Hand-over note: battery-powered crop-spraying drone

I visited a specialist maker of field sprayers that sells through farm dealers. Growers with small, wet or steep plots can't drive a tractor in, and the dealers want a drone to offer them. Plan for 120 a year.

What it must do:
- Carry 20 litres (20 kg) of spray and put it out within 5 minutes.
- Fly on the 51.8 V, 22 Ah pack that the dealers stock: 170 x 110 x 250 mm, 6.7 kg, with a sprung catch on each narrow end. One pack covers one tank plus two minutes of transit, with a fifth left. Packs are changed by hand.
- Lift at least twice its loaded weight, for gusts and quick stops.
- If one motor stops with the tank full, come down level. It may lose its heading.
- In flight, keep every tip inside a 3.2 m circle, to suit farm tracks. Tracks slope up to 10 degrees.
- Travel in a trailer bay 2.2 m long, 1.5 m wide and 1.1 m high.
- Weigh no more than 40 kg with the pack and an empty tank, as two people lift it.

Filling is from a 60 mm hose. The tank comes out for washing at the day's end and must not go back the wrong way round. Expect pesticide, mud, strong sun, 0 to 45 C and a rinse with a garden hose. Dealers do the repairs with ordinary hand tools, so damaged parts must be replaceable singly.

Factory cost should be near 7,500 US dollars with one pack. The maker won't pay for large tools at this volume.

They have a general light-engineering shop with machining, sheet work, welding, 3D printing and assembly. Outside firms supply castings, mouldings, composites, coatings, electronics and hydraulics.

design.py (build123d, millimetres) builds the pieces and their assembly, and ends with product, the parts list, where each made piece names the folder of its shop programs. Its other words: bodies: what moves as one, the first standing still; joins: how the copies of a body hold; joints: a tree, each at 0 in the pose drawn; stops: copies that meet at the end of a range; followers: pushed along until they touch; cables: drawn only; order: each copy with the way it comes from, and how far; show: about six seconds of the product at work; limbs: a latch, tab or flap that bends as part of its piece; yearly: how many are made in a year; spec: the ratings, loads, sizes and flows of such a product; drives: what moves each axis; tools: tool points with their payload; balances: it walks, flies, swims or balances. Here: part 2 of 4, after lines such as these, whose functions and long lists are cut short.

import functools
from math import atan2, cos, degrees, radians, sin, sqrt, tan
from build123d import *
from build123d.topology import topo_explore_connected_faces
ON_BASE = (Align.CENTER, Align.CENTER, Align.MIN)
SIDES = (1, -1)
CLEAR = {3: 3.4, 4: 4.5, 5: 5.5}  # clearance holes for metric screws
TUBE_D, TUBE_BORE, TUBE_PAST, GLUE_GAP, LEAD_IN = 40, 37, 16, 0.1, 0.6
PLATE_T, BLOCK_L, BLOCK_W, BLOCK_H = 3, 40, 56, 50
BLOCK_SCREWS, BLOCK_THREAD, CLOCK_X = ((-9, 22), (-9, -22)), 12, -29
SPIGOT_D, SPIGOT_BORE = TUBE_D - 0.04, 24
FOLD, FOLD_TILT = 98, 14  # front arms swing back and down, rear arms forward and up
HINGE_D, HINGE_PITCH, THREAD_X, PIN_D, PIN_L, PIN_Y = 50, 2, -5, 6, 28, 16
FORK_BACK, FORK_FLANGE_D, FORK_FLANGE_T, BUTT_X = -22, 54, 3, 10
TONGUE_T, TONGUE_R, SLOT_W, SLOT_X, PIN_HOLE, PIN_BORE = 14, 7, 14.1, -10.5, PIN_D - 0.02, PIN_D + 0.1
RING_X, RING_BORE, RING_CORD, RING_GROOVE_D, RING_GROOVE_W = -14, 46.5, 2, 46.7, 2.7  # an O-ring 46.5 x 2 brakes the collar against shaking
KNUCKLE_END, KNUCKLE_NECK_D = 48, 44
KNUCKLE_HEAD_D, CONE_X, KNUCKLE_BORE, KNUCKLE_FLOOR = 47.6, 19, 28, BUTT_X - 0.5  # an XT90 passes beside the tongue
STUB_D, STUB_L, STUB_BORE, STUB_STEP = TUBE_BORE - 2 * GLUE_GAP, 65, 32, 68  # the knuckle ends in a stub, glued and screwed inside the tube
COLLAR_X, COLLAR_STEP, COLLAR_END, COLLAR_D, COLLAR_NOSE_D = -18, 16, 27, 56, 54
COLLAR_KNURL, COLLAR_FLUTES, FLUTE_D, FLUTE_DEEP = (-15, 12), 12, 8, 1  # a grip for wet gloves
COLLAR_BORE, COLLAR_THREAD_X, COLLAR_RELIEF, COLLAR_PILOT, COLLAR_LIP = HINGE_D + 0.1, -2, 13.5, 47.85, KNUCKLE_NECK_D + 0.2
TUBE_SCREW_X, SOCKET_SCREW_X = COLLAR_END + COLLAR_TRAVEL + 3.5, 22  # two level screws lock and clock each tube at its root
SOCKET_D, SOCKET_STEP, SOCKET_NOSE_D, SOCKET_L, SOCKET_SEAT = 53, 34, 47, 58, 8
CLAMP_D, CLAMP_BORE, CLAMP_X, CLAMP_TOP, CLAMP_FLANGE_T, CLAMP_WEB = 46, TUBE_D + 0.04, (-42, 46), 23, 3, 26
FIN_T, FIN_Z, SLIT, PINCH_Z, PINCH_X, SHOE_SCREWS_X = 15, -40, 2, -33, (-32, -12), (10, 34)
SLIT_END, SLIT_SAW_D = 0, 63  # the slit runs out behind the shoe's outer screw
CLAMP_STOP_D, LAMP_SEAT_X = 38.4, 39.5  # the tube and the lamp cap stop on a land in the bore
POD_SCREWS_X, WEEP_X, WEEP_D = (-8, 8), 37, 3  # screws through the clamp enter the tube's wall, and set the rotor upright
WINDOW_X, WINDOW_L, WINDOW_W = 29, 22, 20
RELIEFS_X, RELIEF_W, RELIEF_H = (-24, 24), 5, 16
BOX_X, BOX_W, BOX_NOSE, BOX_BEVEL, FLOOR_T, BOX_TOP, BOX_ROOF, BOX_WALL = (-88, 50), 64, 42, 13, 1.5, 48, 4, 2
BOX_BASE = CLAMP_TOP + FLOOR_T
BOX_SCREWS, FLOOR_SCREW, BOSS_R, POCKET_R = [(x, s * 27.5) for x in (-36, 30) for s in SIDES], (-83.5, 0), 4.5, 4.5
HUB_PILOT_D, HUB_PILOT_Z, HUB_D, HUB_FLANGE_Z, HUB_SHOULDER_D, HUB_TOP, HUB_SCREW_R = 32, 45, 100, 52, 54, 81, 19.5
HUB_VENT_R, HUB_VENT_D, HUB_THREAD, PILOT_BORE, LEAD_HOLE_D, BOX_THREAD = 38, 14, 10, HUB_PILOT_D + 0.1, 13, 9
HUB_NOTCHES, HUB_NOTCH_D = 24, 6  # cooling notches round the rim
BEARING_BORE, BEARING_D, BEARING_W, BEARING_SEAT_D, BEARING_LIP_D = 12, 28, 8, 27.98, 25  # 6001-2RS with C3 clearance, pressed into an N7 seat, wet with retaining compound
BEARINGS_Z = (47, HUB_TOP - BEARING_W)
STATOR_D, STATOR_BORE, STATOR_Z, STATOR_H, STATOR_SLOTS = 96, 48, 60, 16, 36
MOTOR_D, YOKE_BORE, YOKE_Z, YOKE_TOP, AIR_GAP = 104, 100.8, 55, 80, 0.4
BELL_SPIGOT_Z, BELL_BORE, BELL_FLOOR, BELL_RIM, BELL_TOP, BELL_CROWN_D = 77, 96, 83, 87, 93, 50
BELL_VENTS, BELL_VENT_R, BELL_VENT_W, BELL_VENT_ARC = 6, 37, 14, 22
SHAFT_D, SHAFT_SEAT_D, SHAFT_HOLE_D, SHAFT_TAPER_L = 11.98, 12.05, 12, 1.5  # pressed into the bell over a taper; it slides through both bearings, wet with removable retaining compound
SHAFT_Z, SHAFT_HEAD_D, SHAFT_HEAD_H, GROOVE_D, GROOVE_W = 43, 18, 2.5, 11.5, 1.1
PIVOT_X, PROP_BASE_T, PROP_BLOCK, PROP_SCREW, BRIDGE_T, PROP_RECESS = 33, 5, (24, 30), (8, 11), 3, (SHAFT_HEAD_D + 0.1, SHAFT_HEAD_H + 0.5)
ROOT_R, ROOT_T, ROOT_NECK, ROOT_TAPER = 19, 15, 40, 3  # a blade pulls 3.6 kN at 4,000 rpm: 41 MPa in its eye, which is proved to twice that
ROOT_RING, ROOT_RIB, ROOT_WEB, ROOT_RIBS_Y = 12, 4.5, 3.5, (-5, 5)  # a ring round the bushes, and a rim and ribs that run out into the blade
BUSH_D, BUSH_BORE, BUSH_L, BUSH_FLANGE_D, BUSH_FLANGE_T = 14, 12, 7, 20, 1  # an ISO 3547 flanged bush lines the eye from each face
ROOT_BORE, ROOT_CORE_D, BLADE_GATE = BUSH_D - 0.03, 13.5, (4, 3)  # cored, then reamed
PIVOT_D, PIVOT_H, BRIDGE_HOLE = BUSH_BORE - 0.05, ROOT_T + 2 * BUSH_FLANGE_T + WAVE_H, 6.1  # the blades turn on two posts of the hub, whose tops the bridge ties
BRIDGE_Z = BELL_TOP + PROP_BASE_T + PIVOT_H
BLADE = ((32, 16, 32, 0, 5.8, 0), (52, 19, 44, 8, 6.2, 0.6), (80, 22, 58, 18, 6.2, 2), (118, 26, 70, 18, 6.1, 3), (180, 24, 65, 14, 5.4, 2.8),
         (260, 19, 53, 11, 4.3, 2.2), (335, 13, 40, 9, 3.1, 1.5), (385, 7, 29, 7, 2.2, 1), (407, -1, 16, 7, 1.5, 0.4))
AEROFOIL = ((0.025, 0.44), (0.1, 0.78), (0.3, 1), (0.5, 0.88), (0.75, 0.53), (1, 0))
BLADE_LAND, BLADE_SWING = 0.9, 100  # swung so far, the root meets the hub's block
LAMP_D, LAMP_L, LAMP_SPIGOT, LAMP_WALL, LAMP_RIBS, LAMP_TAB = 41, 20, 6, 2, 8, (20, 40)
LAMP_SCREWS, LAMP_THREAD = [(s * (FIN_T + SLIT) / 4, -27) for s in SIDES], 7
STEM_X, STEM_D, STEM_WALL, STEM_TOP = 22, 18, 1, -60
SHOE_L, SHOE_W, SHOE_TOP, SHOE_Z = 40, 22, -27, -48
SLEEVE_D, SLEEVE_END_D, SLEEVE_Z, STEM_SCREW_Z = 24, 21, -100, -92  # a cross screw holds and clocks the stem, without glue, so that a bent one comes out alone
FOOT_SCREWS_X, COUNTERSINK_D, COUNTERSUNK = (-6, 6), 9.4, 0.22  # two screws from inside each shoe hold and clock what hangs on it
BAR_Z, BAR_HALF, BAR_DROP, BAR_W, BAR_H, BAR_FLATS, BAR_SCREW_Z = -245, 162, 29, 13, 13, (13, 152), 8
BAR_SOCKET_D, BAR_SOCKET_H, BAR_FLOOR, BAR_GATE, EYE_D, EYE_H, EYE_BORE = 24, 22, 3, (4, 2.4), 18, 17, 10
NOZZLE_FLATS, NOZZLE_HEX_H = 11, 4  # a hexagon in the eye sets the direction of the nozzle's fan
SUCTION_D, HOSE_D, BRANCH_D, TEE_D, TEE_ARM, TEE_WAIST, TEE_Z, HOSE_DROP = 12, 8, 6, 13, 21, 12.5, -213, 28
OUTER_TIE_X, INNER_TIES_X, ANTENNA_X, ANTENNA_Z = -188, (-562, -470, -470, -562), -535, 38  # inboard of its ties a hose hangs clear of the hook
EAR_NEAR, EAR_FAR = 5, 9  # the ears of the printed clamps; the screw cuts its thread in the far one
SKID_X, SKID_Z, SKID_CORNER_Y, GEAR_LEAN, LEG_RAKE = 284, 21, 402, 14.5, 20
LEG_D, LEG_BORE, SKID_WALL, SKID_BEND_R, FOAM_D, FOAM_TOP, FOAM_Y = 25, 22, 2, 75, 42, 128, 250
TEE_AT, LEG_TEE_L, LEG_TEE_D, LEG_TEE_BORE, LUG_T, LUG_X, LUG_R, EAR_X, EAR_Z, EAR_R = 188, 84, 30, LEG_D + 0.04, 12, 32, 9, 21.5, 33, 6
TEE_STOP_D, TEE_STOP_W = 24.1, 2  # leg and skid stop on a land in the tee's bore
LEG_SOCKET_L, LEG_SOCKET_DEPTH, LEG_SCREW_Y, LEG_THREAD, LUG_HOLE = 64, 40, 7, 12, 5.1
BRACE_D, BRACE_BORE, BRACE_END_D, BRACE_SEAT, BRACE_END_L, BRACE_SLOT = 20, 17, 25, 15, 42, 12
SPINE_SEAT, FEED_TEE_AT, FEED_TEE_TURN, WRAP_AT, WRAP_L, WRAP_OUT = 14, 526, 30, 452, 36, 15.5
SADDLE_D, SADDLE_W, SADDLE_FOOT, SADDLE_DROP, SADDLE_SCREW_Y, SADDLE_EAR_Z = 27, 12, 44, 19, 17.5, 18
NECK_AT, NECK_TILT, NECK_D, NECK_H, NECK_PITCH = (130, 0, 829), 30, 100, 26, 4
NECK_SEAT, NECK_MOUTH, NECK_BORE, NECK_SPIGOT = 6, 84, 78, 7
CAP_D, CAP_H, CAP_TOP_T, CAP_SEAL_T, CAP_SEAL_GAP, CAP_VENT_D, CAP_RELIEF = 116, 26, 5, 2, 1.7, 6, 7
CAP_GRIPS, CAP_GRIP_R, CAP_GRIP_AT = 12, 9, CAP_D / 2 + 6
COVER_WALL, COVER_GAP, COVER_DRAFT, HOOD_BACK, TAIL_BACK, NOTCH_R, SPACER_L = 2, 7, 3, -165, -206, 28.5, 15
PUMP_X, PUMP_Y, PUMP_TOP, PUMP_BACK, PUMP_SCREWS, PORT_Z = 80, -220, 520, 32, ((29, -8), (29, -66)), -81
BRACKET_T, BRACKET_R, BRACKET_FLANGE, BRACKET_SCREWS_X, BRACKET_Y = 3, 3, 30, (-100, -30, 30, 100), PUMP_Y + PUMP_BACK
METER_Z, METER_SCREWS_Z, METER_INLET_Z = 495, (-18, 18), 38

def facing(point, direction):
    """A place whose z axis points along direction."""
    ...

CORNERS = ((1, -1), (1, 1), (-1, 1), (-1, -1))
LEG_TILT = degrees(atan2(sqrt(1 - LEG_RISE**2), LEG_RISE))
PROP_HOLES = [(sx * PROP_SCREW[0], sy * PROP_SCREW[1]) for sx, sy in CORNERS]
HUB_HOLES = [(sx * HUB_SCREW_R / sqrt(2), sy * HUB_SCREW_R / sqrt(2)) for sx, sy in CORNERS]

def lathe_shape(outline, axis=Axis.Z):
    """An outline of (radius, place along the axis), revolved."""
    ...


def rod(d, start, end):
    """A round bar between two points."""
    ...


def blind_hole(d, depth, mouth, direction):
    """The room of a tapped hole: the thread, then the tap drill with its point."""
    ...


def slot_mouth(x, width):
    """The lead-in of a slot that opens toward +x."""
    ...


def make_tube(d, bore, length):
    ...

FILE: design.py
NECK_OUTSIDE = [(NECK_MOUTH / 2 - 0.1, NECK_SEAT - NECK_SPIGOT), (NECK_MOUTH / 2 - 0.1, NECK_SEAT), (NECK_D / 2, NECK_SEAT), (NECK_D / 2, NECK_H - 2.5), (NECK_D / 2 - 2.5, NECK_H)]
NECK_INSIDE = [(NECK_BORE / 2, NECK_H), (NECK_BORE / 2, NECK_SEAT - NECK_SPIGOT)]


def make_filler_neck():
    return lathe_shape(NECK_OUTSIDE + NECK_INSIDE)


CAP_SKIRT = CAP_H - CAP_TOP_T
CAP_OUTSIDE = [(CAP_D / 2 - 1, -CAP_SKIRT), (CAP_D / 2, 1 - CAP_SKIRT), (CAP_D / 2, CAP_TOP_T - 2), (CAP_D / 2 - 2, CAP_TOP_T)]
CAP_INSIDE = [(CAP_VENT_D / 2, CAP_TOP_T), (CAP_VENT_D / 2, 0), (NECK_D / 2, 0), (NECK_D / 2, -CAP_SKIRT)]


def make_filler_cap():
    with BuildPart() as cap:
        add(lathe_shape(CAP_OUTSIDE + CAP_INSIDE))
        with PolarLocations(CAP_GRIP_AT, CAP_GRIPS):
            Cylinder(CAP_GRIP_R, 3 * CAP_H, mode=Mode.SUBTRACT)
    return cap.part


# ---- Arms

def spigot(x):
    """The end of a fork or socket that lies in a root block, with its shoulder at x."""
    return [(SPIGOT_D / 2 - 0.8, x - BLOCK_L), (SPIGOT_D / 2, x - BLOCK_L + 0.8), (SPIGOT_D / 2, x)]


FORK_SHOULDER, CONE_END = FORK_BACK + FORK_FLANGE_T, CONE_X + KNUCKLE_HEAD_D / 2  # the cone, at 45 degrees, would come to its point there
FORK_OUTSIDE = spigot(FORK_BACK) + [(FORK_FLANGE_D / 2, FORK_BACK), (FORK_FLANGE_D / 2, FORK_SHOULDER), (HINGE_D / 2, FORK_SHOULDER), (HINGE_D / 2, BUTT_X - 0.8), (HINGE_D / 2 - 0.8, BUTT_X)]
STUB_END = KNUCKLE_END + STUB_L
KNUCKLE_OUTSIDE = [(KNUCKLE_HEAD_D / 2, -TONGUE_R), (KNUCKLE_HEAD_D / 2, CONE_X), (KNUCKLE_NECK_D / 2, CONE_END - KNUCKLE_NECK_D / 2), (KNUCKLE_NECK_D / 2, KNUCKLE_END - 1),
                   (KNUCKLE_NECK_D / 2 - 1, KNUCKLE_END), (STUB_D / 2, KNUCKLE_END), (STUB_D / 2, STUB_END - 0.8), (STUB_D / 2 - 0.8, STUB_END)]
KNUCKLE_INSIDE = [(STUB_BORE / 2 + 0.5, STUB_END), (STUB_BORE / 2, STUB_END - 0.5), (STUB_BORE / 2, STUB_STEP + 2), (KNUCKLE_BORE / 2, STUB_STEP), (KNUCKLE_BORE / 2, KNUCKLE_FLOOR)]
COLLAR_OUTSIDE = [(COLLAR_D / 2 - 0.6, COLLAR_X), (COLLAR_D / 2, COLLAR_X + 0.6), (COLLAR_D / 2, COLLAR_STEP - 1), (COLLAR_NOSE_D / 2, COLLAR_STEP),
                  (COLLAR_NOSE_D / 2, COLLAR_END - 1), (COLLAR_NOSE_D / 2 - 1, COLLAR_END)]
COLLAR_NOSE = [(COLLAR_LIP / 2, COLLAR_END), (COLLAR_LIP / 2, CONE_END - COLLAR_LIP / 2), (COLLAR_PILOT / 2, CONE_END - COLLAR_PILOT / 2)]
COLLAR_SKIRT = [(COLLAR_BORE / 2, COLLAR_THREAD_X), (COLLAR_BORE / 2, COLLAR_X + 0.6), (COLLAR_BORE / 2 + 0.6, COLLAR_X)]
COLLAR_RELIEF_D, FLUTE_AT = HINGE_D + 0.3, (COLLAR_NOSE_D + FLUTE_D) / 2 - FLUTE_DEEP
COLLAR_INSIDE = COLLAR_NOSE + [(COLLAR_PILOT / 2, COLLAR_RELIEF), (COLLAR_RELIEF_D / 2, COLLAR_RELIEF), (COLLAR_RELIEF_D / 2, BUTT_X), (HINGE_D / 2, BUTT_X), (HINGE_D / 2, COLLAR_THREAD_X)] + COLLAR_SKIRT
TUBE_SEAT_R = (TUBE_D + GLUE_GAP) / 2
SOCKET_OUTSIDE = spigot(0) + [(SOCKET_D / 2, 0), (SOCKET_D / 2, SOCKET_STEP - 1.5), (SOCKET_D / 2 - 1.5, SOCKET_STEP), (SOCKET_NOSE_D / 2, SOCKET_STEP),
                              (SOCKET_NOSE_D / 2, SOCKET_L - 1), (SOCKET_NOSE_D / 2 - 1, SOCKET_L)]
SOCKET_INSIDE = [(TUBE_SEAT_R + 0.5, SOCKET_L), (TUBE_SEAT_R, SOCKET_L - 0.5), (TUBE_SEAT_R, SOCKET_SEAT), (SPIGOT_BORE / 2, SOCKET_SEAT), (SPIGOT_BORE / 2, -BLOCK_L)]
SPOT_FACE_D = 8


def make_hinge_fork():
    with BuildPart() as fork:
        add(lathe_shape(FORK_OUTSIDE + [(SPIGOT_BORE / 2, BUTT_X), (SPIGOT_BORE / 2, FORK_BACK - BLOCK_L)], Axis.X))
        add(Pos(RING_X - RING_GROOVE_W / 2, 0, 0) * Rot(0, 90, 0) * make_tube(FORK_FLANGE_D, RING_GROOVE_D, RING_GROOVE_W), mode=Mode.SUBTRACT)
        with Locations((SLOT_X, 0, 0)):
            Box(HINGE_D, 2 * HINGE_D, SLOT_W, align=(Align.MIN, Align.CENTER, Align.CENTER), mode=Mode.SUBTRACT)
        extrude(Plane.XZ * slot_mouth(BUTT_X, SLOT_W), amount=HINGE_D, both=True, mode=Mode.SUBTRACT)
        with BuildSketch():  # the cheeks are rounded about the pin
            with Locations((0, PIN_Y)):
                Rectangle(HINGE_D, HINGE_D, align=(Align.MIN, Align.MIN))
                Circle(BUTT_X, mode=Mode.SUBTRACT)
        extrude(amount=HINGE_D, both=True, mode=Mode.SUBTRACT)
        add(rod(SPOT_FACE_D, (0, PIN_Y, PIN_L / 2), (0, PIN_Y, HINGE_D)), mode=Mode.SUBTRACT)
        add(rod(PIN_HOLE, (0, PIN_Y, -HINGE_D), (0, PIN_Y, HINGE_D)), mode=Mode.SUBTRACT)
        for s in SIDES:  # one pair of holes sets the tilt on the right, the other on the left
            add(Pos(FORK_BACK + CLOCK_X, 0, 0) * Rot(s * FOLD_TILT, 0, 0) * rod(5, (0, 0, -TUBE_D), (0, 0, TUBE_D)), mode=Mode.SUBTRACT)
    return fork.part


def make_hinge_knuckle():
    with BuildPart() as knuckle:
        add(lathe_shape([(0, -TONGUE_R), *KNUCKLE_OUTSIDE, (0, STUB_END)], Axis.X))
        split(bisect_by=Plane.YZ.offset(BUTT_X))
        with BuildSketch():
            with Locations((0, PIN_Y)):
                Circle(TONGUE_R)
                Rectangle(BUTT_X, 2 * TONGUE_R, align=(Align.MIN, Align.CENTER))
                Circle(PIN_BORE / 2, mode=Mode.SUBTRACT)
        extrude(amount=TONGUE_T / 2, both=True)
        add(rod(KNUCKLE_HEAD_D, (-TONGUE_R - 1, 0, 0), (STUB_END, 0, 0)), mode=Mode.INTERSECT)
        add(lathe_shape([(0, STUB_END), *KNUCKLE_INSIDE, (0, KNUCKLE_FLOOR)], Axis.X), mode=Mode.SUBTRACT)
        for s in SIDES:  # one pair of holes lies level on the right, the other on the left
            add(Pos(TUBE_SCREW_X, 0, 0) * Rot(s * FOLD_TILT, 0, 0) * rod(4, (0, -TUBE_D, 0), (0, TUBE_D, 0)), mode=Mode.SUBTRACT)
    return knuckle.part


def make_lock_collar():
    with BuildPart() as collar:
        add(lathe_shape(COLLAR_OUTSIDE + COLLAR_INSIDE, Axis.X))
        with BuildSketch(Plane.YZ.offset(COLLAR_STEP)):
            with PolarLocations(FLUTE_AT, COLLAR_FLUTES):
                Circle(FLUTE_D / 2)
        extrude(amount=COLLAR_END - COLLAR_STEP, mode=Mode.SUBTRACT)
    return collar.part


def make_arm_socket():
    with BuildPart() as socket:
        add(lathe_shape(SOCKET_OUTSIDE + SOCKET_INSIDE, Axis.X))
        add([rod(5, (CLOCK_X, 0, -TUBE_D), (CLOCK_X, 0, TUBE_D)), rod(4, (SOCKET_SCREW_X, -TUBE_D, 0), (SOCKET_SCREW_X, TUBE_D, 0))], mode=Mode.SUBTRACT)
    return socket.part


def make_arm_tube(length, root_hole):
    """Cut and drilled in one jig, so that the screws at both ends lie in one plane."""
    with BuildPart() as tube:
        add(make_tube(TUBE_D, TUBE_BORE, length))
        for d, z in ((4.1, root_hole), *[(3.1, length - TUBE_PAST + x) for x in POD_SCREWS_X]):
            add(rod(d, (0, -TUBE_D, z), (0, TUBE_D, z)), mode=Mode.SUBTRACT)
    return tube.part


ANTENNA_SCREW_Z = 28


def make_antenna_clamp():
    with BuildPart() as clamp:
        with BuildSketch(Plane.YZ):
            Circle(TUBE_D / 2 + 4)
            with Locations((-EAR_NEAR, 0)):
                Rectangle(EAR_NEAR + EAR_FAR, ANTENNA_Z, align=(Align.MIN, Align.MIN))
            with Locations((0, ANTENNA_Z)):
                Rectangle(22, 5, align=(Align.CENTER, Align.MAX))
            Circle(TUBE_D / 2 + 0.05, mode=Mode.SUBTRACT)
            Polygon((-0.7, 0), (0.7, 0), (0.7, ANTENNA_Z - 5), (-12, ANTENNA_Z - 5), (-12, ANTENNA_Z - 6), (-0.7, ANTENNA_Z - 6), align=None, mode=Mode.SUBTRACT)
        extrude(amount=11, both=True)
        add(rod(CLEAR[3], (0, 0, ANTENNA_SCREW_Z), (0, -EAR_NEAR, ANTENNA_SCREW_Z)), mode=Mode.SUBTRACT)
        add(rod(2.4, (0, 0, ANTENNA_SCREW_Z), (0, EAR_FAR, ANTENNA_SCREW_Z)), mode=Mode.SUBTRACT)
    return clamp.part


# ---- Power pod

def box_outline():
    (x0, x1), w, n = BOX_X, BOX_W / 2, BOX_NOSE / 2
    half = [(x0, -n), (x0 + BOX_BEVEL, -w), (x1 - BOX_BEVEL, -w), (x1, -n)]
    with BuildSketch(mode=Mode.PRIVATE) as outline:
        Polygon(*half, *[(x, -y) for x, y in reversed(half)], align=None)
        fillet(outline.vertices(), 5)
    return outline.sketch


def clamp_section():
    with BuildSketch(mode=Mode.PRIVATE) as section:
        Circle(CLAMP_D / 2)
        with Locations((0, CLAMP_TOP)):
            Rectangle(BOX_W, CLAMP_FLANGE_T, align=(Align.CENTER, Align.MAX))
            Rectangle(CLAMP_WEB, CLAMP_TOP, align=(Align.CENTER, Align.MAX))
        Rectangle(FIN_T, -FIN_Z, align=(Align.CENTER, Align.MAX))
    return section.sketch


SLIT_SAW_Z = 0.5 - (CLAMP_BORE + SLIT_SAW_D) / 2
CLAMP_INSIDE = [(CLAMP_BORE / 2 + LEAD_IN, CLAMP_X[0]), (CLAMP_BORE / 2, CLAMP_X[0] + LEAD_IN), (CLAMP_BORE / 2, TUBE_PAST), (CLAMP_STOP_D / 2, TUBE_PAST),
                (CLAMP_STOP_D / 2, LAMP_SEAT_X), (CLAMP_BORE / 2, LAMP_SEAT_X), (CLAMP_BORE / 2, CLAMP_X[1] - LEAD_IN), (CLAMP_BORE / 2 + LEAD_IN, CLAMP_X[1])]


def make_motor_clamp():
    with BuildPart() as clamp:
        extrude(Plane.YZ.offset(CLAMP_X[0]) * clamp_section(), amount=CLAMP_X[1] - CLAMP_X[0])
        extrude(box_outline(), amount=CLAMP_D, both=True, mode=Mode.INTERSECT)
        add(lathe_shape([(0, CLAMP_X[0]), *CLAMP_INSIDE, (0, CLAMP_X[1])], Axis.X), mode=Mode.SUBTRACT)
        with BuildSketch(Plane.XZ):
            with Locations((CLAMP_X[0], SLIT_SAW_Z)):
                SlotCenterToCenter(2 * (SLIT_END - CLAMP_X[0]), SLIT_SAW_D)
        extrude(amount=SLIT / 2, both=True, mode=Mode.SUBTRACT)
        with BuildSketch(Plane.XY.offset(CLAMP_TOP)):
            with Locations((WINDOW_X, 0)):
                RectangleRounded(WINDOW_L, WINDOW_W, 4)
            with Locations(*BOX_SCREWS):
                Circle(CLEAR[3] / 2)
        extrude(amount=-CLAMP_TOP, mode=Mode.SUBTRACT)
        with BuildSketch(Plane.XZ):
            with Locations(*[(x, 0) for x in RELIEFS_X]):
                SlotOverall(RELIEF_H, RELIEF_W, rotation=90)
            with Locations(*[(x, 0) for x in POD_SCREWS_X]):
                Circle(1.5)
            with Locations((WEEP_X, 0)):
                Circle(WEEP_D / 2)
        extrude(amount=CLAMP_D, both=True, mode=Mode.SUBTRACT)
        add([rod(4, (x, -FIN_T, PINCH_Z), (x, FIN_T, PINCH_Z)) for x in PINCH_X + SHOE_SCREWS_X], mode=Mode.SUBTRACT)
        add([rod(CLEAR[4], (x, -SLIT / 2, PINCH_Z), (x, -FIN_T, PINCH_Z)) for x in PINCH_X + SHOE_SCREWS_X], mode=Mode.SUBTRACT)
        add([blind_hole(3, LAMP_THREAD, (CLAMP_X[1], y, z), (-1, 0, 0)) for y, z in LAMP_SCREWS], mode=Mode.SUBTRACT)
    return clamp.part


def make_box_floor():
    with BuildPart() as floor:
        with BuildSketch():
            add(box_outline())
            with Locations(*BOX_SCREWS, FLOOR_SCREW):
                Circle(CLEAR[3] / 2, mode=Mode.SUBTRACT)
            with Locations((WINDOW_X, 0)):
                RectangleRounded(WINDOW_L, WINDOW_W, 4, mode=Mode.SUBTRACT)
        extrude(amount=FLOOR_T)
    return floor.part


def box_pocket():
    with BuildSketch(mode=Mode.PRIVATE) as pocket:
        offset(box_outline(), amount=-BOX_WALL, mode=Mode.ADD)
        with Locations(*BOX_SCREWS, FLOOR_SCREW):
            Circle(BOSS_R, mode=Mode.SUBTRACT)
        offset(amount=-POCKET_R)
        offset(amount=POCKET_R)
    return pocket.sketch


def make_controller_box():
    with BuildPart() as box:
        extrude(Plane.XY.offset(BOX_BASE) * box_outline(), amount=BOX_TOP - BOX_BASE)
        extrude(Plane.XY.offset(BOX_BASE) * box_pocket(), amount=BOX_TOP - BOX_ROOF - BOX_BASE, mode=Mode.SUBTRACT)
        with BuildSketch(Plane.XY.offset(BOX_TOP)):
            Circle(PILOT_BORE / 2)
            with Locations(*HUB_HOLES):
                Circle(CLEAR[4] / 2)
            with Locations((-HUB_VENT_R, 0)):
                Circle(LEAD_HOLE_D / 2)  # for the phase leads
        extrude(amount=-BOX_ROOF, mode=Mode.SUBTRACT)
        add([blind_hole(3, BOX_THREAD, (x, y, BOX_BASE), (0, 0, 1)) for x, y in (*BOX_SCREWS, FLOOR_SCREW)], mode=Mode.SUBTRACT)
    return box.part


STATOR_SEAT_R, SEAT_R = STATOR_BORE / 2 - 0.02, BEARING_SEAT_D / 2
HUB_OUTSIDE = [(HUB_PILOT_D / 2 - 0.4, HUB_PILOT_Z), (HUB_PILOT_D / 2, HUB_PILOT_Z + 0.4), (HUB_PILOT_D / 2, BOX_TOP), (HUB_D / 2, BOX_TOP), (HUB_D / 2, HUB_FLANGE_Z),
               (HUB_SHOULDER_D / 2, HUB_FLANGE_Z), (HUB_SHOULDER_D / 2, STATOR_Z), (STATOR_SEAT_R, STATOR_Z), (STATOR_SEAT_R, HUB_TOP - 1), (STATOR_SEAT_R - 1, HUB_TOP)]
HUB_INSIDE = [(SEAT_R + 0.4, HUB_TOP), (SEAT_R, HUB_TOP - 0.4), (SEAT_R, BEARINGS_Z[1]), (BEARING_LIP_D / 2, BEARINGS_Z[1]), (BEARING_LIP_D / 2, BEARINGS_Z[0] + BEARING_W),
              (SEAT_R, BEARINGS_Z[0] + BEARING_W), (SEAT_R, HUB_PILOT_Z + 0.4), (SEAT_R + 0.4, HUB_PILOT_Z)]
BELL_SPIGOT_R = YOKE_BORE / 2 - 0.03
BELL_OUTSIDE = [(BELL_SPIGOT_R - 0.4, BELL_SPIGOT_Z), (BELL_SPIGOT_R, BELL_SPIGOT_Z + 0.4), (BELL_SPIGOT_R, YOKE_TOP), (MOTOR_D / 2, YOKE_TOP), (MOTOR_D / 2, BELL_RIM - 1.5),
                (MOTOR_D / 2 - 1.5, BELL_RIM), (BELL_CROWN_D / 2, BELL_TOP)]
BELL_INSIDE = [(SHAFT_HOLE_D / 2, BELL_TOP), (SHAFT_HOLE_D / 2, BELL_FLOOR), (BELL_BORE / 2, BELL_FLOOR), (BELL_BORE / 2, BELL_SPIGOT_Z)]
GROOVES_Z = (BEARINGS_Z[0] - GROOVE_W, BELL_TOP - GROOVE_W)  # for a DIN 471 12 x 1 ring, and for the grinding wheel's run-out
SHAFT_OUTSIDE = [(SHAFT_D / 2 - 0.6, SHAFT_Z), (SHAFT_D / 2, SHAFT_Z + 1), (SHAFT_D / 2, BELL_FLOOR - SHAFT_TAPER_L), (SHAFT_SEAT_D / 2, BELL_FLOOR), (SHAFT_SEAT_D / 2, BELL_TOP),
                 (SHAFT_HEAD_D / 2, BELL_TOP), (SHAFT_HEAD_D / 2, BELL_TOP + SHAFT_HEAD_H)]


def make_stator_hub():
    with BuildPart() as hub:
        add(lathe_shape(HUB_OUTSIDE + HUB_INSIDE))
        with PolarLocations(HUB_VENT_R, 6):
            Hole(HUB_VENT_D / 2, depth=HUB_TOP)
        with PolarLocations(HUB_D / 2, HUB_NOTCHES, start_angle=180 / HUB_NOTCHES):
            Hole(HUB_NOTCH_D / 2, depth=HUB_TOP)
        add([blind_hole(4, HUB_THREAD, (x, y, BOX_TOP), (0, 0, 1)) for x, y in HUB_HOLES], mode=Mode.SUBTRACT)
    return hub.part


def bell_vent():
    with BuildSketch(mode=Mode.PRIVATE) as vent:
        SlotArc(Edge.make_circle(BELL_VENT_R, start_angle=180 / BELL_VENTS - BELL_VENT_ARC / 2, end_angle=180 / BELL_VENTS + BELL_VENT_ARC / 2), BELL_VENT_W)
    return vent.sketch


def make_rotor_bell():
    with BuildPart() as bell:
        add(lathe_shape(BELL_OUTSIDE + BELL_INSIDE))
        with BuildSketch():
            with PolarLocations(0, BELL_VENTS):
                add(bell_vent())
            with Locations(*PROP_HOLES):
                Circle(2)
        extrude(amount=BELL_TOP, mode=Mode.SUBTRACT)
    return bell.part


def make_rotor_shaft():
    with BuildPart() as shaft:
        add(lathe_shape([(0, SHAFT_Z), *SHAFT_OUTSIDE, (0, BELL_TOP + SHAFT_HEAD_H)]))
        with Locations(*[(0, 0, z) for z in GROOVES_Z]):
            add(make_tube(SHAFT_HEAD_D, GROOVE_D, GROOVE_W), mode=Mode.SUBTRACT)
    return shaft.part


def make_propeller_hub():
    r = PIVOT_D / 2
    with BuildPart() as hub:
        with BuildSketch(Plane.XY.offset(BELL_TOP)):
            SlotCenterToCenter(2 * PIVOT_X, PROP_BLOCK[1])
        extrude(amount=PROP_BASE_T)
        with Locations((0, 0, BELL_TOP)):
            Box(*PROP_BLOCK, BRIDGE_Z - BELL_TOP, align=ON_BASE)
            Cylinder(PROP_RECESS[0] / 2, PROP_RECESS[1], align=ON_BASE, mode=Mode.SUBTRACT)
        with Locations(*PROP_HOLES):
            Hole(CLEAR[4] / 2, depth=BRIDGE_Z)
        with Locations((PIVOT_X, 0), (-PIVOT_X, 0)):
            add(lathe_shape([(0, BELL_TOP), (r, BELL_TOP), (r, BRIDGE_Z - LEAD_IN), (r - LEAD_IN, BRIDGE_Z), (0, BRIDGE_Z)]))
            Hole(3, depth=BRIDGE_Z)
    return hub.part


def bridge_outline():
    with BuildSketch(mode=Mode.PRIVATE) as outline:
        SlotCenterToCenter(2 * PIVOT_X, PROP_BLOCK[1])
        with Locations(*PROP_HOLES):
            Circle(CLEAR[4] / 2, mode=Mode.SUBTRACT)
    return outline.sketch


def make_propeller_bridge():
    with BuildPart() as bridge:
        extrude(bridge_outline(), amount=BRIDGE_T)
        with Locations((PIVOT_X, 0), (-PIVOT_X, 0)):
            Hole(BRIDGE_HOLE / 2)
    return bridge.part


def blade_point(row, along, up):
    """A point of a blade section: along from the leading edge as a share of the chord, up from the chord line."""
    x, lead, chord, pitch, _, _ = row
    y, a = lead - along * chord, radians(pitch)
    return Vector(x, y * cos(a), y * sin(a) + up / cos(a))


def blade_section(row):
    """Round-nosed and thickest at three tenths of the chord, which keeps its stiffness and mass near the lift."""
    thick, camber = row[4:]
    upper, lower = [[blade_point(row, along, 4 * camber * along * (1 - along) + s * (share * (thick - along * BLADE_LAND) + along * BLADE_LAND) / 2) for along, share in AEROFOIL] for s in SIDES]
    steps = [sqrt(along) for along, _ in AEROFOIL]
    skin = Edge.make_spline([*upper[::-1], blade_point(row, 0, 0), *lower], parameters=[*[1 - step for step in steps[::-1]], 1, *[1 + step for step in steps]])
    return Face(Wire([skin, Edge.make_line(lower[-1], upper[-1])]))


@functools.cache
def blade_moulding():
    """The anticlockwise blade as it leaves the mould."""
    flank = Vector(0, ROOT_R).rotate(Axis.Z, -ROOT_TAPER)
    neck = flank.Y - (ROOT_NECK - flank.X) * tan(radians(ROOT_TAPER))
    with BuildPart(mode=Mode.PRIVATE) as blade:
        with BuildSketch() as root:
            Circle(ROOT_R)
            Polygon((flank.X, flank.Y), (flank.X, -flank.Y), (ROOT_NECK, -neck), (ROOT_NECK, neck), align=None)
            fillet(root.vertices().group_by(Axis.X)[-1], 4)
        extrude(amount=ROOT_T / 2, both=True, taper=1)
        for s in SIDES:  # the neck thins to the blade
            split(bisect_by=Plane((ROOT_RING, 0, s * ROOT_T / 2), z_dir=((ROOT_T - ROOT_RIB) / 2, 0, s * (ROOT_NECK - ROOT_RING))), keep=Keep.BOTTOM)
        loft([blade_section(row) for row in BLADE])
        with BuildSketch(mode=Mode.PRIVATE) as pockets:
            offset(root.sketch, amount=-ROOT_RIB, mode=Mode.ADD)
            split(bisect_by=Plane.YZ.offset(ROOT_NECK - ROOT_RIB - 1), keep=Keep.BOTTOM)
            Circle(ROOT_RING, mode=Mode.SUBTRACT)
            with Locations(*[(0, y) for y in ROOT_RIBS_Y]):
                Rectangle(2 * ROOT_NECK, ROOT_WEB, mode=Mode.SUBTRACT)
        for side in (Plane.XY, Plane.XY.rotated((180, 0, 0))):  # the root is cored from both faces
            extrude(side.offset(ROOT_WEB / 2) * pockets.sketch, amount=ROOT_T, taper=-1, mode=Mode.SUBTRACT)
        with Locations((0.6 - ROOT_R, 0, 0)):
            Box(1.8, *BLADE_GATE)  # a pad for the gate
        Hole(ROOT_CORE_D / 2)
    return blade.part


def make_anticlockwise_blade():
    with BuildPart() as blade:
        add(blade_moulding())
        Hole(ROOT_BORE / 2)
    return blade.part


def make_clockwise_blade():
    with BuildPart() as blade:
        add(make_anticlockwise_blade())
        mirror(about=Plane.XZ, mode=Mode.REPLACE)
    return blade.part


LAMP_R, LAMP_BORE_R = LAMP_D / 2, TUBE_D / 2 - LAMP_WALL
LAMP_OUTSIDE = [(TUBE_D / 2 - 0.25, -LAMP_SPIGOT), (TUBE_D / 2 - 0.15, 0), (LAMP_R, 0), (LAMP_R - 0.5, LAMP_L - 7), (LAMP_R - 5, LAMP_L - 2), (LAMP_R - 11, LAMP_L), (0, LAMP_L)]
LAMP_INSIDE = [(0, LAMP_L - LAMP_WALL), (LAMP_R - 11.4, LAMP_L - LAMP_WALL), (LAMP_R - 6.2, LAMP_L - 3.7), (LAMP_BORE_R - 0.4, LAMP_L - 8), (LAMP_BORE_R, -LAMP_SPIGOT)]


def lamp_dome(outline, radius):
    with BuildPart(mode=Mode.PRIVATE) as dome:
        add(lathe_shape(outline + [(0, -LAMP_SPIGOT)]))
        fillet([e for e in dome.edges().filter_by(GeomType.CIRCLE) if e.center().Z > 1], radius)
    return dome.part


def lamp_room():
    return lamp_dome(LAMP_INSIDE, 4)


def make_lamp_cap():
    with BuildPart() as cap:
        add(lamp_dome(LAMP_OUTSIDE, 4 + LAMP_WALL))
        add(lamp_room(), mode=Mode.SUBTRACT)
        with BuildSketch():
            with PolarLocations(LAMP_R, LAMP_RIBS, start_angle=180 / LAMP_RIBS):
                Rectangle(3, 2.4)
        extrude(amount=LAMP_L - 8, taper=2)
        with BuildSketch():  # a tab covers the end of the clamp's fin and takes the screws
            RectangleRounded(LAMP_TAB[0], LAMP_TAB[1], 4, align=(Align.CENTER, Align.MAX))
            Circle(LAMP_R - 1, mode=Mode.SUBTRACT)
            with Locations(*LAMP_SCREWS):
                Circle(CLEAR[3] / 2 + 0.1, mode=Mode.SUBTRACT)
        extrude(amount=LAMP_WALL)
    return cap.part

# ---- Spray stems

def shoe_section():
    with BuildSketch(mode=Mode.PRIVATE) as section:
        with Locations((0, SHOE_Z)):
            Rectangle(SHOE_W, SHOE_TOP - SHOE_Z, align=(Align.CENTER, Align.MIN))
        Rectangle(FIN_T + 0.1, -FIN_Z, align=(Align.CENTER, Align.MAX), mode=Mode.SUBTRACT)
        chamfer([v for v in section.vertices().group_by(Axis.Y)[-1] if abs(v.X) < FIN_T / 2 + 1], LEAD_IN)
    return section.sketch


def make_fin_shoe():
    with BuildPart() as shoe:
        extrude(Plane.YZ * shoe_section(), amount=SHOE_L / 2, both=True)
        add([rod(CLEAR[4], (x - STEM_X, -SHOE_W, PINCH_Z), (x - STEM_X, SHOE_W, PINCH_Z)) for x in SHOE_SCREWS_X], mode=Mode.SUBTRACT)
        with Locations(*[(x, 0, FIN_Z) for x in FOOT_SCREWS_X]):
            CounterSinkHole(CLEAR[4] / 2, COUNTERSINK_D / 2, FIN_Z - SHOE_Z, 90)
    return shoe.part


STEM_SEAT_R = (STEM_D + 0.1) / 2
SLEEVE_OUTSIDE = [(SLEEVE_END_D / 2, SLEEVE_Z), (SLEEVE_END_D / 2, SHOE_Z - 14), (SLEEVE_D / 2, SHOE_Z - 6), (SLEEVE_D / 2, SHOE_Z)]
SLEEVE_INSIDE = [(0, STEM_TOP), (STEM_SEAT_R, STEM_TOP), (STEM_SEAT_R, SLEEVE_Z + 0.4), (STEM_SEAT_R + 0.4, SLEEVE_Z)]
STEM_FOOT, STEM_HOLE = BAR_Z + BAR_FLOOR, 3.1


def make_stem_socket():
    with BuildPart() as socket:
        add(lathe_shape(SLEEVE_OUTSIDE + [(0, SHOE_Z)] + SLEEVE_INSIDE))
        add([rod(4, (x, 0, SHOE_Z), (x, 0, STEM_TOP)) for x in FOOT_SCREWS_X], mode=Mode.SUBTRACT)
        add(rod(STEM_HOLE, (-SLEEVE_D, 0, STEM_SCREW_Z), (SLEEVE_D, 0, STEM_SCREW_Z)), mode=Mode.SUBTRACT)
    return socket.part


def make_spray_stem():
    with BuildPart() as stem:
        add(make_tube(STEM_D, STEM_D - 2 * STEM_WALL, STEM_TOP - STEM_FOOT))
        add(rod(CLEAR[3], (0, -STEM_D, BAR_SCREW_Z - BAR_FLOOR), (0, STEM_D, BAR_SCREW_Z - BAR_FLOOR)), mode=Mode.SUBTRACT)
        add(rod(STEM_HOLE, (-STEM_D, 0, STEM_SCREW_Z - STEM_FOOT), (STEM_D, 0, STEM_SCREW_Z - STEM_FOOT)), mode=Mode.SUBTRACT)
    return stem.part


def bar_underside(x):
    return -BAR_DROP * min(max((abs(x) - BAR_FLATS[0]) / (BAR_FLATS[1] - BAR_FLATS[0]), 0), 1)


def bar_hollows():
    """The pockets between the ribs of both legs, and the hexagon under each eye."""
    middles = [s * x for s in SIDES for x in range(30, BAR_FLATS[1], 36)]
    pockets = [ConvexPolyhedron([(x + sx * (16.5 - d), sy * (3.8 - d), bar_underside(x + sx * (16.5 - d)) + h) for sx, sy in CORNERS for h, d in ((-1, 0), (BAR_H - 3, 0.3))], mode=Mode.PRIVATE) for x in middles]
    with BuildPart(mode=Mode.PRIVATE) as hexagons:
        with BuildSketch(Plane.XY.offset(-BAR_DROP - 1)):
            with Locations((BAR_HALF, 0), (-BAR_HALF, 0)):
                RegularPolygon(NOZZLE_FLATS / 2 + 0.2, 6, major_radius=False)
        extrude(amount=NOZZLE_HEX_H + 1.5, taper=1)
    return pockets + list(hexagons.solids())


def bar_moulding():
    """The spray bar as it leaves the mould: a round-backed channel, ribbed underneath."""
    stations = (0, *BAR_FLATS, BAR_HALF)
    with BuildSketch(mode=Mode.PRIVATE) as section:
        Trapezoid(BAR_W, BAR_H, 88.5, align=(Align.CENTER, Align.MIN))
        fillet(section.vertices().group_by(Axis.Y)[-1], 5)
    with BuildPart(mode=Mode.PRIVATE) as bar:
        loft([Pos(x, 0, bar_underside(x)) * Plane.YZ.location * section.sketch for x in stations], ruled=True)
        with Locations((BAR_HALF, 0, -BAR_DROP)):
            Cone(EYE_D / 2, EYE_D / 2 - 0.4, EYE_H, align=ON_BASE)
            Cone(EYE_BORE / 2, EYE_BORE / 2 + 0.2, EYE_H, align=ON_BASE, mode=Mode.SUBTRACT)
        mirror(about=Plane.YZ)
        add(bar_hollows(), mode=Mode.SUBTRACT)
        Cone(BAR_SOCKET_D / 2 + 0.4, BAR_SOCKET_D / 2, BAR_SOCKET_H, align=ON_BASE)
        Box(BAR_GATE[0], BAR_SOCKET_D + 1.4, BAR_GATE[1], align=ON_BASE)  # a pad for the gate
        with Locations((0, 0, BAR_FLOOR)):
            Cone(STEM_D / 2 + 0.03, STEM_D / 2 + 0.22, BAR_SOCKET_H - BAR_FLOOR, align=ON_BASE, mode=Mode.SUBTRACT)
    return bar.part


def make_spray_bar():
    with BuildPart() as bar:
        add(bar_moulding())
        add(rod(CLEAR[3], (0, -STEM_D, BAR_SCREW_Z), (0, STEM_D, BAR_SCREW_Z)), mode=Mode.SUBTRACT)
    return bar.part


# ---- Landing gear

def skid_point(length):
    return SKID_CORNER_Y - length * sin(radians(LEG_RAKE)), length * cos(radians(LEG_RAKE))


def bent_tube(corners, d, bore):
    with BuildPart(mode=Mode.PRIVATE) as tube:
        with BuildLine() as path:
            FilletPolyline(*corners, radius=SKID_BEND_R)
        with BuildSketch(Plane(corners[0], z_dir=Vector(corners[1]) - Vector(corners[0]))):
            Circle(d / 2)
            Circle(bore / 2, mode=Mode.SUBTRACT)
        sweep(path=path.wire())
    return tube.part


def make_skid():
    x, y = skid_point(TEE_AT - TEE_STOP_W / 2)
    return bent_tube([(-x, y), (-SKID_CORNER_Y, 0), (SKID_CORNER_Y, 0), (x, y)], LEG_D, LEG_D - 2 * SKID_WALL)


def make_skid_sleeve():
    return bent_tube([(FOAM_Y, 0), (SKID_CORNER_Y, 0), skid_point(FOAM_TOP)], FOAM_D, LEG_D)


def leg_tee_section():
    with BuildSketch(mode=Mode.PRIVATE) as section:
        Circle(LEG_TEE_D / 2)
        Rectangle(LUG_X + LUG_R, LUG_T, align=(Align.MIN, Align.CENTER))
    return section.sketch


def leg_tee_outline():
    """Seen along the screws: two pinch ears and the lug for the brace."""
    back = LEG_TEE_D / 2 + 1
    with BuildSketch(mode=Mode.PRIVATE) as outline:
        Rectangle(2 * back, LEG_TEE_L)
        for x, z, r in ((EAR_X, EAR_Z, EAR_R - 0.5), (LUG_X, 0, LUG_R), (EAR_X, -EAR_Z, EAR_R - 0.5)):
            with Locations((x / 2, z)):
                SlotCenterToCenter(x, 2 * r)
        fillet([v for v in outline.vertices() if abs(v.X - back) < 0.01 and abs(v.Y) < LEG_TEE_L / 2 - 0.1], 3.2)
    return outline.sketch


def make_leg_tee():
    with BuildPart() as tee:
        extrude(leg_tee_section(), amount=LEG_TEE_L / 2, both=True)
        extrude(Plane.XZ * leg_tee_outline(), amount=LEG_TEE_D, both=True, mode=Mode.INTERSECT)
        half = [(TEE_STOP_D / 2, TEE_STOP_W / 2), (LEG_TEE_BORE / 2, TEE_STOP_W / 2), (LEG_TEE_BORE / 2, LEG_TEE_L / 2 - LEAD_IN), (LEG_TEE_BORE / 2 + LEAD_IN, LEG_TEE_L / 2), (0, LEG_TEE_L / 2)]
        add(lathe_shape([(r, -z) for r, z in reversed(half)] + half), mode=Mode.SUBTRACT)
        Box(LUG_X + LUG_R, SLIT, LEG_TEE_L, align=(Align.MIN, Align.CENTER, Align.CENTER), mode=Mode.SUBTRACT)
        add(rod(LUG_HOLE, (LUG_X, -LUG_T, 0), (LUG_X, LUG_T, 0)), mode=Mode.SUBTRACT)
        for z in (EAR_Z, -EAR_Z):
            add([rod(CLEAR[4], (EAR_X, 0, z), (EAR_X, -LUG_T, z)), rod(4, (EAR_X, 0, z), (EAR_X, LUG_T, z))], mode=Mode.SUBTRACT)
    return tee.part


BRACE_SEAT_R, BRACE_FLAT, BRACE_SLOT_W = (BRACE_D + GLUE_GAP) / 2, 10.5, LUG_T + 0.1
BRACE_END_OUTSIDE = [(BRACE_END_D / 2 - 3, -LUG_R), (BRACE_END_D / 2, 3 - LUG_R), (BRACE_END_D / 2, BRACE_END_L - 0.6), (BRACE_END_D / 2 - 0.6, BRACE_END_L)]
BRACE_END_INSIDE = [(BRACE_SEAT_R + 0.4, BRACE_END_L), (BRACE_SEAT_R, BRACE_END_L - 0.4), (BRACE_SEAT_R, BRACE_SEAT), (0, BRACE_SEAT)]


def make_brace_end():
    with BuildPart() as end:
        add(lathe_shape([(0, -LUG_R)] + BRACE_END_OUTSIDE + BRACE_END_INSIDE))
        with Locations((0, 0, BRACE_SLOT)):
            Box(BRACE_SLOT_W, 2 * BRACE_END_D, 2 * BRACE_END_D, align=(Align.CENTER, Align.CENTER, Align.MAX), mode=Mode.SUBTRACT)
        extrude(Plane((0, 0, 0), x_dir=(0, 0, -1), z_dir=(0, 1, 0)) * slot_mouth(LUG_R, BRACE_SLOT_W), amount=BRACE_END_D, both=True, mode=Mode.SUBTRACT)
        add([rod(9, (-BRACE_FLAT, 0, 0), (-BRACE_END_D, 0, 0)), rod(CLEAR[5], (0, 0, 0), (-BRACE_END_D, 0, 0)), rod(5, (0, 0, 0), (BRACE_END_D, 0, 0))], mode=Mode.SUBTRACT)
    return end.part


LEG_SEAT_R = (LEG_D + GLUE_GAP) / 2
LEG_SOCKET_INSIDE = [(0, LEG_SOCKET_DEPTH - LEG_SOCKET_L), (LEG_SEAT_R, LEG_SOCKET_DEPTH - LEG_SOCKET_L), (LEG_SEAT_R, 0.4 - LEG_SOCKET_L), (LEG_SEAT_R + 0.4, -LEG_SOCKET_L)]
LEG_SOCKET_TOP = Rot(0, LEG_TILT, 0)


def make_leg_socket():
    with BuildPart() as socket:
        add(lathe_shape(LEG_SOCKET_INSIDE + [(LEG_TEE_D / 2, -LEG_SOCKET_L), (LEG_TEE_D / 2, LEG_TEE_D), (0, LEG_TEE_D)]))
        split(bisect_by=Plane(LEG_SOCKET_TOP), keep=Keep.BOTTOM)
        add([LEG_SOCKET_TOP * blind_hole(5, LEG_THREAD, (0, s * LEG_SCREW_Y, 0), (0, 0, -1)) for s in SIDES], mode=Mode.SUBTRACT)
    return socket.part


def make_sensor_saddle():
    with BuildPart() as saddle:
        with BuildSketch(Plane.YZ):
            Circle(SADDLE_D / 2)
            with Locations((-EAR_NEAR, 0)):
                Rectangle(EAR_NEAR + EAR_FAR, SADDLE_EAR_Z + 4.5, align=(Align.MIN, Align.MIN))
            with Locations((0, -SADDLE_DROP)):
                Rectangle(SADDLE_FOOT, 4, align=(Align.CENTER, Align.MIN))
                Rectangle(16, SADDLE_DROP, align=(Align.CENTER, Align.MIN))
            Circle(BRACE_D / 2 + 0.05, mode=Mode.SUBTRACT)
            Rectangle(1.4, SADDLE_D, align=(Align.CENTER, Align.MIN), mode=Mode.SUBTRACT)
        extrude(amount=SADDLE_W / 2, both=True)
        add([rod(CLEAR[3], (0, 0, SADDLE_EAR_Z), (0, -EAR_NEAR, SADDLE_EAR_Z)), rod(2.4, (0, 0, SADDLE_EAR_Z), (0, EAR_FAR, SADDLE_EAR_Z))], mode=Mode.SUBTRACT)
        add([rod(CLEAR[3], (0, s * SADDLE_SCREW_Y, -SADDLE_DROP), (0, s * SADDLE_SCREW_Y, 0)) for s in SIDES], mode=Mode.SUBTRACT)
    return saddle.part


def make_cap_seal():
    return make_tube(NECK_D + 0.4, NECK_BORE, CAP_SEAL_T)


# ---- Bought pieces

def make_screw(standard, d, length):
    if standard == "ISO4026":
        return make_set_screw(d, length)
    head_d, head_h, key = {"ISO4762": {3: (5.5, 3, 2.5), 4: (7, 4, 3), 5: (8.5, 5, 4), 6: (10, 6, 5)},
                           "ISO7380": {3: (5.7, 1.65, 2), 4: (7.6, 2.2, 2.5), 5: (9.5, 2.75, 3)}, "ISO10642": {4: (8.96, 2.48, 2.5)}}[standard][d]
    r, edge = head_d / 2, head_h / 10
    head = {"ISO4762": [(d / 2, 0), (r, 0), (r, head_h - edge), (r - edge, head_h)], "ISO10642": [(d / 2, -head_h), (r, 0)],
            "ISO7380": [(d / 2, 0), (r, 0), (r, 0.15 * head_h), (0.82 * r, 0.6 * head_h), (0.48 * r, head_h)]}[standard]
    with BuildPart() as screw:
        add(lathe_shape([(0, -length), (0.39 * d, -length), (d / 2, 0.12 * d - length), *head, (0, head[-1][1])]))
        with BuildSketch(Plane.XY.offset(head[-1][1])):
            RegularPolygon(key / 2, 6, major_radius=False)
        extrude(amount=-0.55 * head_h, mode=Mode.SUBTRACT)
    return screw.part


def make_set_screw(d, length):
    with BuildPart() as screw:
        add(lathe_shape([(0, -length), (0.39 * d, -length), (d / 2, 0.12 * d - length), (d / 2, 0), (0, 0)]))
        with BuildSketch():
            RegularPolygon(d / 4, 6, major_radius=False)
        extrude(amount=-d / 2, mode=Mode.SUBTRACT)
    return screw.part


def make_tapping_screw(length):
    with BuildPart() as screw:
        add(lathe_shape([(0, -length), (0.3, -length), (1.45, 2.3 - length), (1.45, 0), (2.75, 0), (2.75, 1.4), (1.8, 2.4), (0, 2.4)]))
        with BuildSketch(Plane.XY.offset(2.4)):
            Rectangle(3, 0.7)
            Rectangle(0.7, 3)
        extrude(amount=-1.3, mode=Mode.SUBTRACT)
    return screw.part


def make_nut(d, locking=True):
    flats, hex_h, height = {3: (5.5, 2.4, 4), 4: (7, 3.2, 5), 6: (10, 5.2, 7)}[d]
    with BuildPart() as nut:
        with BuildSketch():
            RegularPolygon(flats / 2, 6, major_radius=False)
        extrude(amount=hex_h)
        if locking:
            Cylinder(0.45 * flats, height, align=ON_BASE)
        Hole(d / 2)
    return nut.part


def make_cover_spacer():
    with BuildPart() as spacer:
        with BuildSketch():
            RegularPolygon(4, 6, major_radius=False)
        extrude(amount=SPACER_L)
        add(rod(5, (0, 0, 0), (0, 0, -10)))
        add(rod(5, (0, 0, SPACER_L), (0, 0, SPACER_L - 10)), mode=Mode.SUBTRACT)
    return spacer.part


def make_blade_bush():
    r, bore = BUSH_D / 2, BUSH_BORE / 2
    return lathe_shape([(bore, BUSH_FLANGE_T), (BUSH_FLANGE_D / 2, BUSH_FLANGE_T), (BUSH_FLANGE_D / 2, 0), (r, 0), (r, BUSH_FLANGE_T - BUSH_L + 0.4), (r - 0.4, BUSH_FLANGE_T - BUSH_L), (bore, BUSH_FLANGE_T - BUSH_L)])


def make_collar_ring():
    with BuildPart() as ring:
        Torus((RING_BORE + RING_CORD) / 2, RING_CORD / 2)
    return ring.part


def make_grommet(length, width):
    """Lines a slot in a plate, with a lip on each face."""
    with BuildPart() as grommet:
        for lip, z, height in ((2, -1, 1), (0, 0, PLATE_T), (2, PLATE_T, 1)):
            with BuildSketch(Plane.XY.offset(z)):
                SlotOverall(length + lip, width + lip)
                SlotOverall(length - 2, width - 2, mode=Mode.SUBTRACT)
            extrude(amount=height)
    return grommet.part


def make_vent_valve():
    r = CAP_VENT_D / 2 + 0.3
    return lathe_shape([(1.5, CAP_TOP_T + 1), (5, CAP_TOP_T + 1), (5, CAP_TOP_T), (r, CAP_TOP_T), (r, -3), (1.2, -10), (0.5, -10), (1.5, -3)])


def make_shaft_ring():
    inner = GROOVE_D / 2
    with BuildPart() as ring:
        with BuildSketch():
            with Locations((0, 0.36)):
                Circle(inner + 1.44)
            with Locations((0, -0.6 * inner)):
                Rectangle(10.1, inner + 3.3, align=(Align.CENTER, Align.MAX))
            Circle(inner + 3.3, mode=Mode.INTERSECT)
            Circle(inner, mode=Mode.SUBTRACT)
            Rectangle(3.3, 3 * inner, align=(Align.CENTER, Align.MAX), mode=Mode.SUBTRACT)
            with Locations((3.35, -6.5), (-3.35, -6.5)):
                Circle(0.85, mode=Mode.SUBTRACT)
        extrude(amount=1)
    return ring.part


def make_stator():
    with BuildPart() as stator:
        with BuildSketch():
            Circle(STATOR_D / 2)
            Circle(STATOR_BORE / 2, mode=Mode.SUBTRACT)
            with PolarLocations(STATOR_D / 2, STATOR_SLOTS):
                Rectangle(6, 2, mode=Mode.SUBTRACT)
        extrude(amount=STATOR_H)
        add(Pos(0, 0, -3) * make_tube(STATOR_D - 7, STATOR_D - 30, STATOR_H + 6))  # the windings
    return stator.part


def make_magnet_ring():
    face, low, high = STATOR_D / 2 + AIR_GAP, STATOR_Z, STATOR_Z + STATOR_H
    return lathe_shape([(MOTOR_D / 2, YOKE_Z), (MOTOR_D / 2, YOKE_TOP), (YOKE_BORE / 2, YOKE_TOP), (YOKE_BORE / 2, high), (face, high), (face, low), (YOKE_BORE / 2, low), (YOKE_BORE / 2, YOKE_Z)])


def make_case(width, length, height, radius=3):
    with BuildPart() as case:
        with BuildSketch():
            RectangleRounded(width, length, radius)
        extrude(amount=height)
        chamfer(case.edges().group_by(Axis.Z)[-1], 1)
    return case.part


ESC_X, ESC_L, ESC_W, ESC_H = 6, 72, 44, 14
PHASE_D, PHASE_R, PHASE_SOCKET, PHASE_Y, PHASE_Z = 4, 2.7, 11, 16.5, BOX_BASE + 5.5


def make_speed_controller():
    with BuildPart() as controller:
        with Locations((ESC_X, 0, BOX_BASE)):
            add(make_case(ESC_L, ESC_W, ESC_H, 2))
        with Locations((ESC_X - ESC_L / 2, PHASE_Y, PHASE_Z)):  # a keyed three-pole socket, with the motor's plug in it
            Box(2 * PHASE_SOCKET, PHASE_SOCKET - 0.4, PHASE_SOCKET - 0.4)
    return controller.part


def make_lead_seal():
    with BuildPart() as seal:
        add(lathe_shape([(0, 0), (LEAD_HOLE_D / 2 + 0.5, 0), (LEAD_HOLE_D / 2 + 0.5, BOX_ROOF), (HUB_VENT_D / 2 - 0.4, BOX_ROOF), (HUB_VENT_D / 2 - 0.4, 2 * BOX_ROOF + 1), (0, 2 * BOX_ROOF + 1)]))
        with PolarLocations(PHASE_R, 3):
            Hole(PHASE_D / 2 + 0.05)
    return seal.part


def make_brace_tee():
    with BuildPart() as tee:
        add([rod(26, (-28, 0, 0), (28, 0, 0)), rod(25, (0, 0, 0), (0, 40, 0))])
        add([rod(BRACE_D + GLUE_GAP, (-28, 0, 0), (28, 0, 0)), rod(BRACE_D + GLUE_GAP, (0, SPINE_SEAT, 0), (0, 40, 0))], mode=Mode.SUBTRACT)
    return tee.part


def band(big_d, small_d, apart, thickness):
    """A strap round a tube at the origin and a thinner one toward +x."""
    lean = atan2(sqrt(apart**2 - ((big_d - small_d) / 2) ** 2), (big_d - small_d) / 2)
    with BuildSketch(mode=Mode.PRIVATE) as strap:
        for grow, mode in ((thickness, Mode.ADD), (0, Mode.SUBTRACT)):
            with BuildSketch(mode=mode):
                Circle(big_d / 2 + grow)
                with Locations((apart, 0)):
                    Circle(small_d / 2 + grow)
                Polygon(*[(x + (d / 2 + grow) * cos(lean), s * (d / 2 + grow) * sin(lean)) for x, d, s in ((0, big_d, -1), (apart, small_d, -1), (apart, small_d, 1), (0, big_d, 1))], align=None)
    return strap.sketch


def make_wrap():
    with BuildPart() as wrap:
        extrude(band(LEG_D, 12, WRAP_OUT - 1.5, 2), amount=WRAP_L / 2, both=True)
    return wrap.part


def make_tie(big_d, small_d, apart):
    with BuildPart() as tie:
        extrude(band(big_d, small_d, apart, 1.2), amount=2.4, both=True)
        with Locations((apart + small_d / 2 + 3, 0, 0)):
            Box(5, 7, 7)
    return tie.part


def make_hose_tee():
    with BuildPart() as tee:
        for end in ((TEE_ARM, 0, 0), (-TEE_ARM, 0, 0), (0, 0, TEE_ARM)):
            add(facing((0, 0, 0), end) * lathe_shape([(0, 0), (5, 0), (5, 7), (TEE_D / 2, 8), (TEE_D / 2, TEE_ARM - 4), (5, TEE_ARM - 4), (5, TEE_ARM - 2), (TEE_D / 2, TEE_ARM - 2), (TEE_D / 2, TEE_ARM), (0, TEE_ARM)]))
        add([rod(5, (-TEE_ARM, 0, 0), (TEE_ARM, 0, 0)), rod(4.5, (0, 0, 0), (0, 0, TEE_ARM))], mode=Mode.SUBTRACT)
    return tee.part


G_EIGHTH, NOZZLE_STUD, INLET_H, VALVE_Z, NOZZLE_CAP_Z = 9.73, 24, 18, -17, -36  # the stud is G1/8
INLET_THREAD, INLET_SEAL_T = 9, 2.4  # the stud's end squeezes a seal in the fitting to 2


def make_nozzle_body():
    with BuildPart() as body:
        add(lathe_shape([(0, NOZZLE_STUD), (G_EIGHTH / 2, NOZZLE_STUD), (G_EIGHTH / 2, 0), (10, 0), (10, -4), (9, -5), (9, NOZZLE_CAP_Z - 12), (0, NOZZLE_CAP_Z - 12)]))
        with BuildSketch():
            RegularPolygon(NOZZLE_FLATS / 2, 6, major_radius=False)
        extrude(amount=NOZZLE_HEX_H)
        add(Pos(0, 0, VALVE_Z) * lathe_shape([(0, 0), (8, 0), (8, 13), (13, 14), (13, 27), (7.5, 29), (7.5, 40), (0, 40)], Axis.X))  # anti-drip valve
        with BuildSketch(Plane.YZ.offset(15)):  # ribs on the valve's cap
            with Locations((0, VALVE_Z)), PolarLocations(13, 8):
                Rectangle(2, 2)
        extrude(amount=12)
        add(rod(4, (0, 0, NOZZLE_STUD), (0, 0, NOZZLE_CAP_Z - 12)), mode=Mode.SUBTRACT)
    return body.part


def make_nozzle_cap():
    with BuildPart() as cap:
        add(lathe_shape([(9, 0), (13, 0), (14, -2), (14, -15), (10, -21), (6, -22), (5, -29), (0.6, -30), (2, -12), (9, -12)]))
        with BuildSketch(Plane.XY.offset(-2)):
            with PolarLocations(14, 8):
                Rectangle(3, 3)
        extrude(amount=-13)
    return cap.part


def make_nozzle_inlet():
    with BuildPart() as inlet:
        with BuildSketch():
            RegularPolygon(7, 6, major_radius=False)
        extrude(amount=10)
        Cylinder(6, INLET_H, align=ON_BASE)
        Cylinder(G_EIGHTH / 2, INLET_THREAD, align=ON_BASE, mode=Mode.SUBTRACT)
        Hole(2.5)
    return inlet.part


PUMP_PORT, PUMP_FOOT_T, HEAD_Z, PUSH_IN = 38, 7, -72, 14
HEAD_SCREWS, HEAD_THREAD = [(sx * 18, sy * 18) for sx, sy in CORNERS], 8


def make_pump():
    with BuildPart() as pump:
        add(lathe_shape([(0, 0), (25, 0), (28, -3), (28, -52), (0, -52)]))
        with BuildSketch(Plane.XY.offset(-52)):
            RectangleRounded(46, 46, 8)
        extrude(amount=HEAD_Z + 52)
        for x, z in PUMP_SCREWS:
            with Locations((0, PUMP_BACK, z)):
                Box(2 * x + 12, PUMP_FOOT_T + 5, 12, align=(Align.CENTER, Align.MAX, Align.CENTER))
            add([rod(3, (s * x, PUMP_BACK, z), (s * x, PUMP_BACK - PUMP_FOOT_T - 1, z)) for s in SIDES], mode=Mode.SUBTRACT)
        add([rod(3, (x, y, HEAD_Z), (x, y, HEAD_Z + HEAD_THREAD + 2)) for x, y in HEAD_SCREWS], mode=Mode.SUBTRACT)
        add([rod(2, (0, 0, 0), (0, 0, -6)), rod(40.2, (0, 0, -5.9), (0, 0, -44.1)), rod(8.1, (0, 0, -44), (0, 0, -56)), rod(24, (0, 0, -55), (0, 0, -66))], mode=Mode.SUBTRACT)
    return pump.part


def make_pump_head():
    """It sucks at -x and delivers at +x; its four screws let it be fitted either way round."""
    ports, rooms = zip(*[push_in_port(d, (s * PUMP_PORT, 0, PORT_Z), (s, 0, 0)) for d, s in ((SUCTION_D, -1), (HOSE_D, 1))])
    with BuildPart() as head:
        for size, top, bottom in ((50, HEAD_Z, -90), (38, -90, -112)):
            with BuildSketch(Plane.XY.offset(top)):
                RectangleRounded(size, size, 8)
            extrude(amount=bottom - top)
        add([*ports, rod(6, (0, 0, -112), (0, 0, -116)), *[rod(d, (x, y, top), (x, y, -93)) for x, y in HEAD_SCREWS for d, top in ((5.5, -90), (3, HEAD_Z + HEAD_THREAD))]])
        add([*rooms, rod(6, (-PUMP_PORT, 0, PORT_Z), (PUMP_PORT, 0, PORT_Z))], mode=Mode.SUBTRACT)
    return head.part


def make_pump_rotor():
    with BuildPart() as rotor:
        add([rod(40, (0, 0, -6), (0, 0, -44)), rod(8, (0, 0, -44), (0, 0, -57)), rod(19, (1.5, 0, -57), (1.5, 0, -64))])
    return rotor.part


METER_PORT, METER_OUT, METER_INLET_Y = 20, (-PUMP_BACK, PUMP_TOP + PORT_Z - METER_Z), BRACKET_T + 3
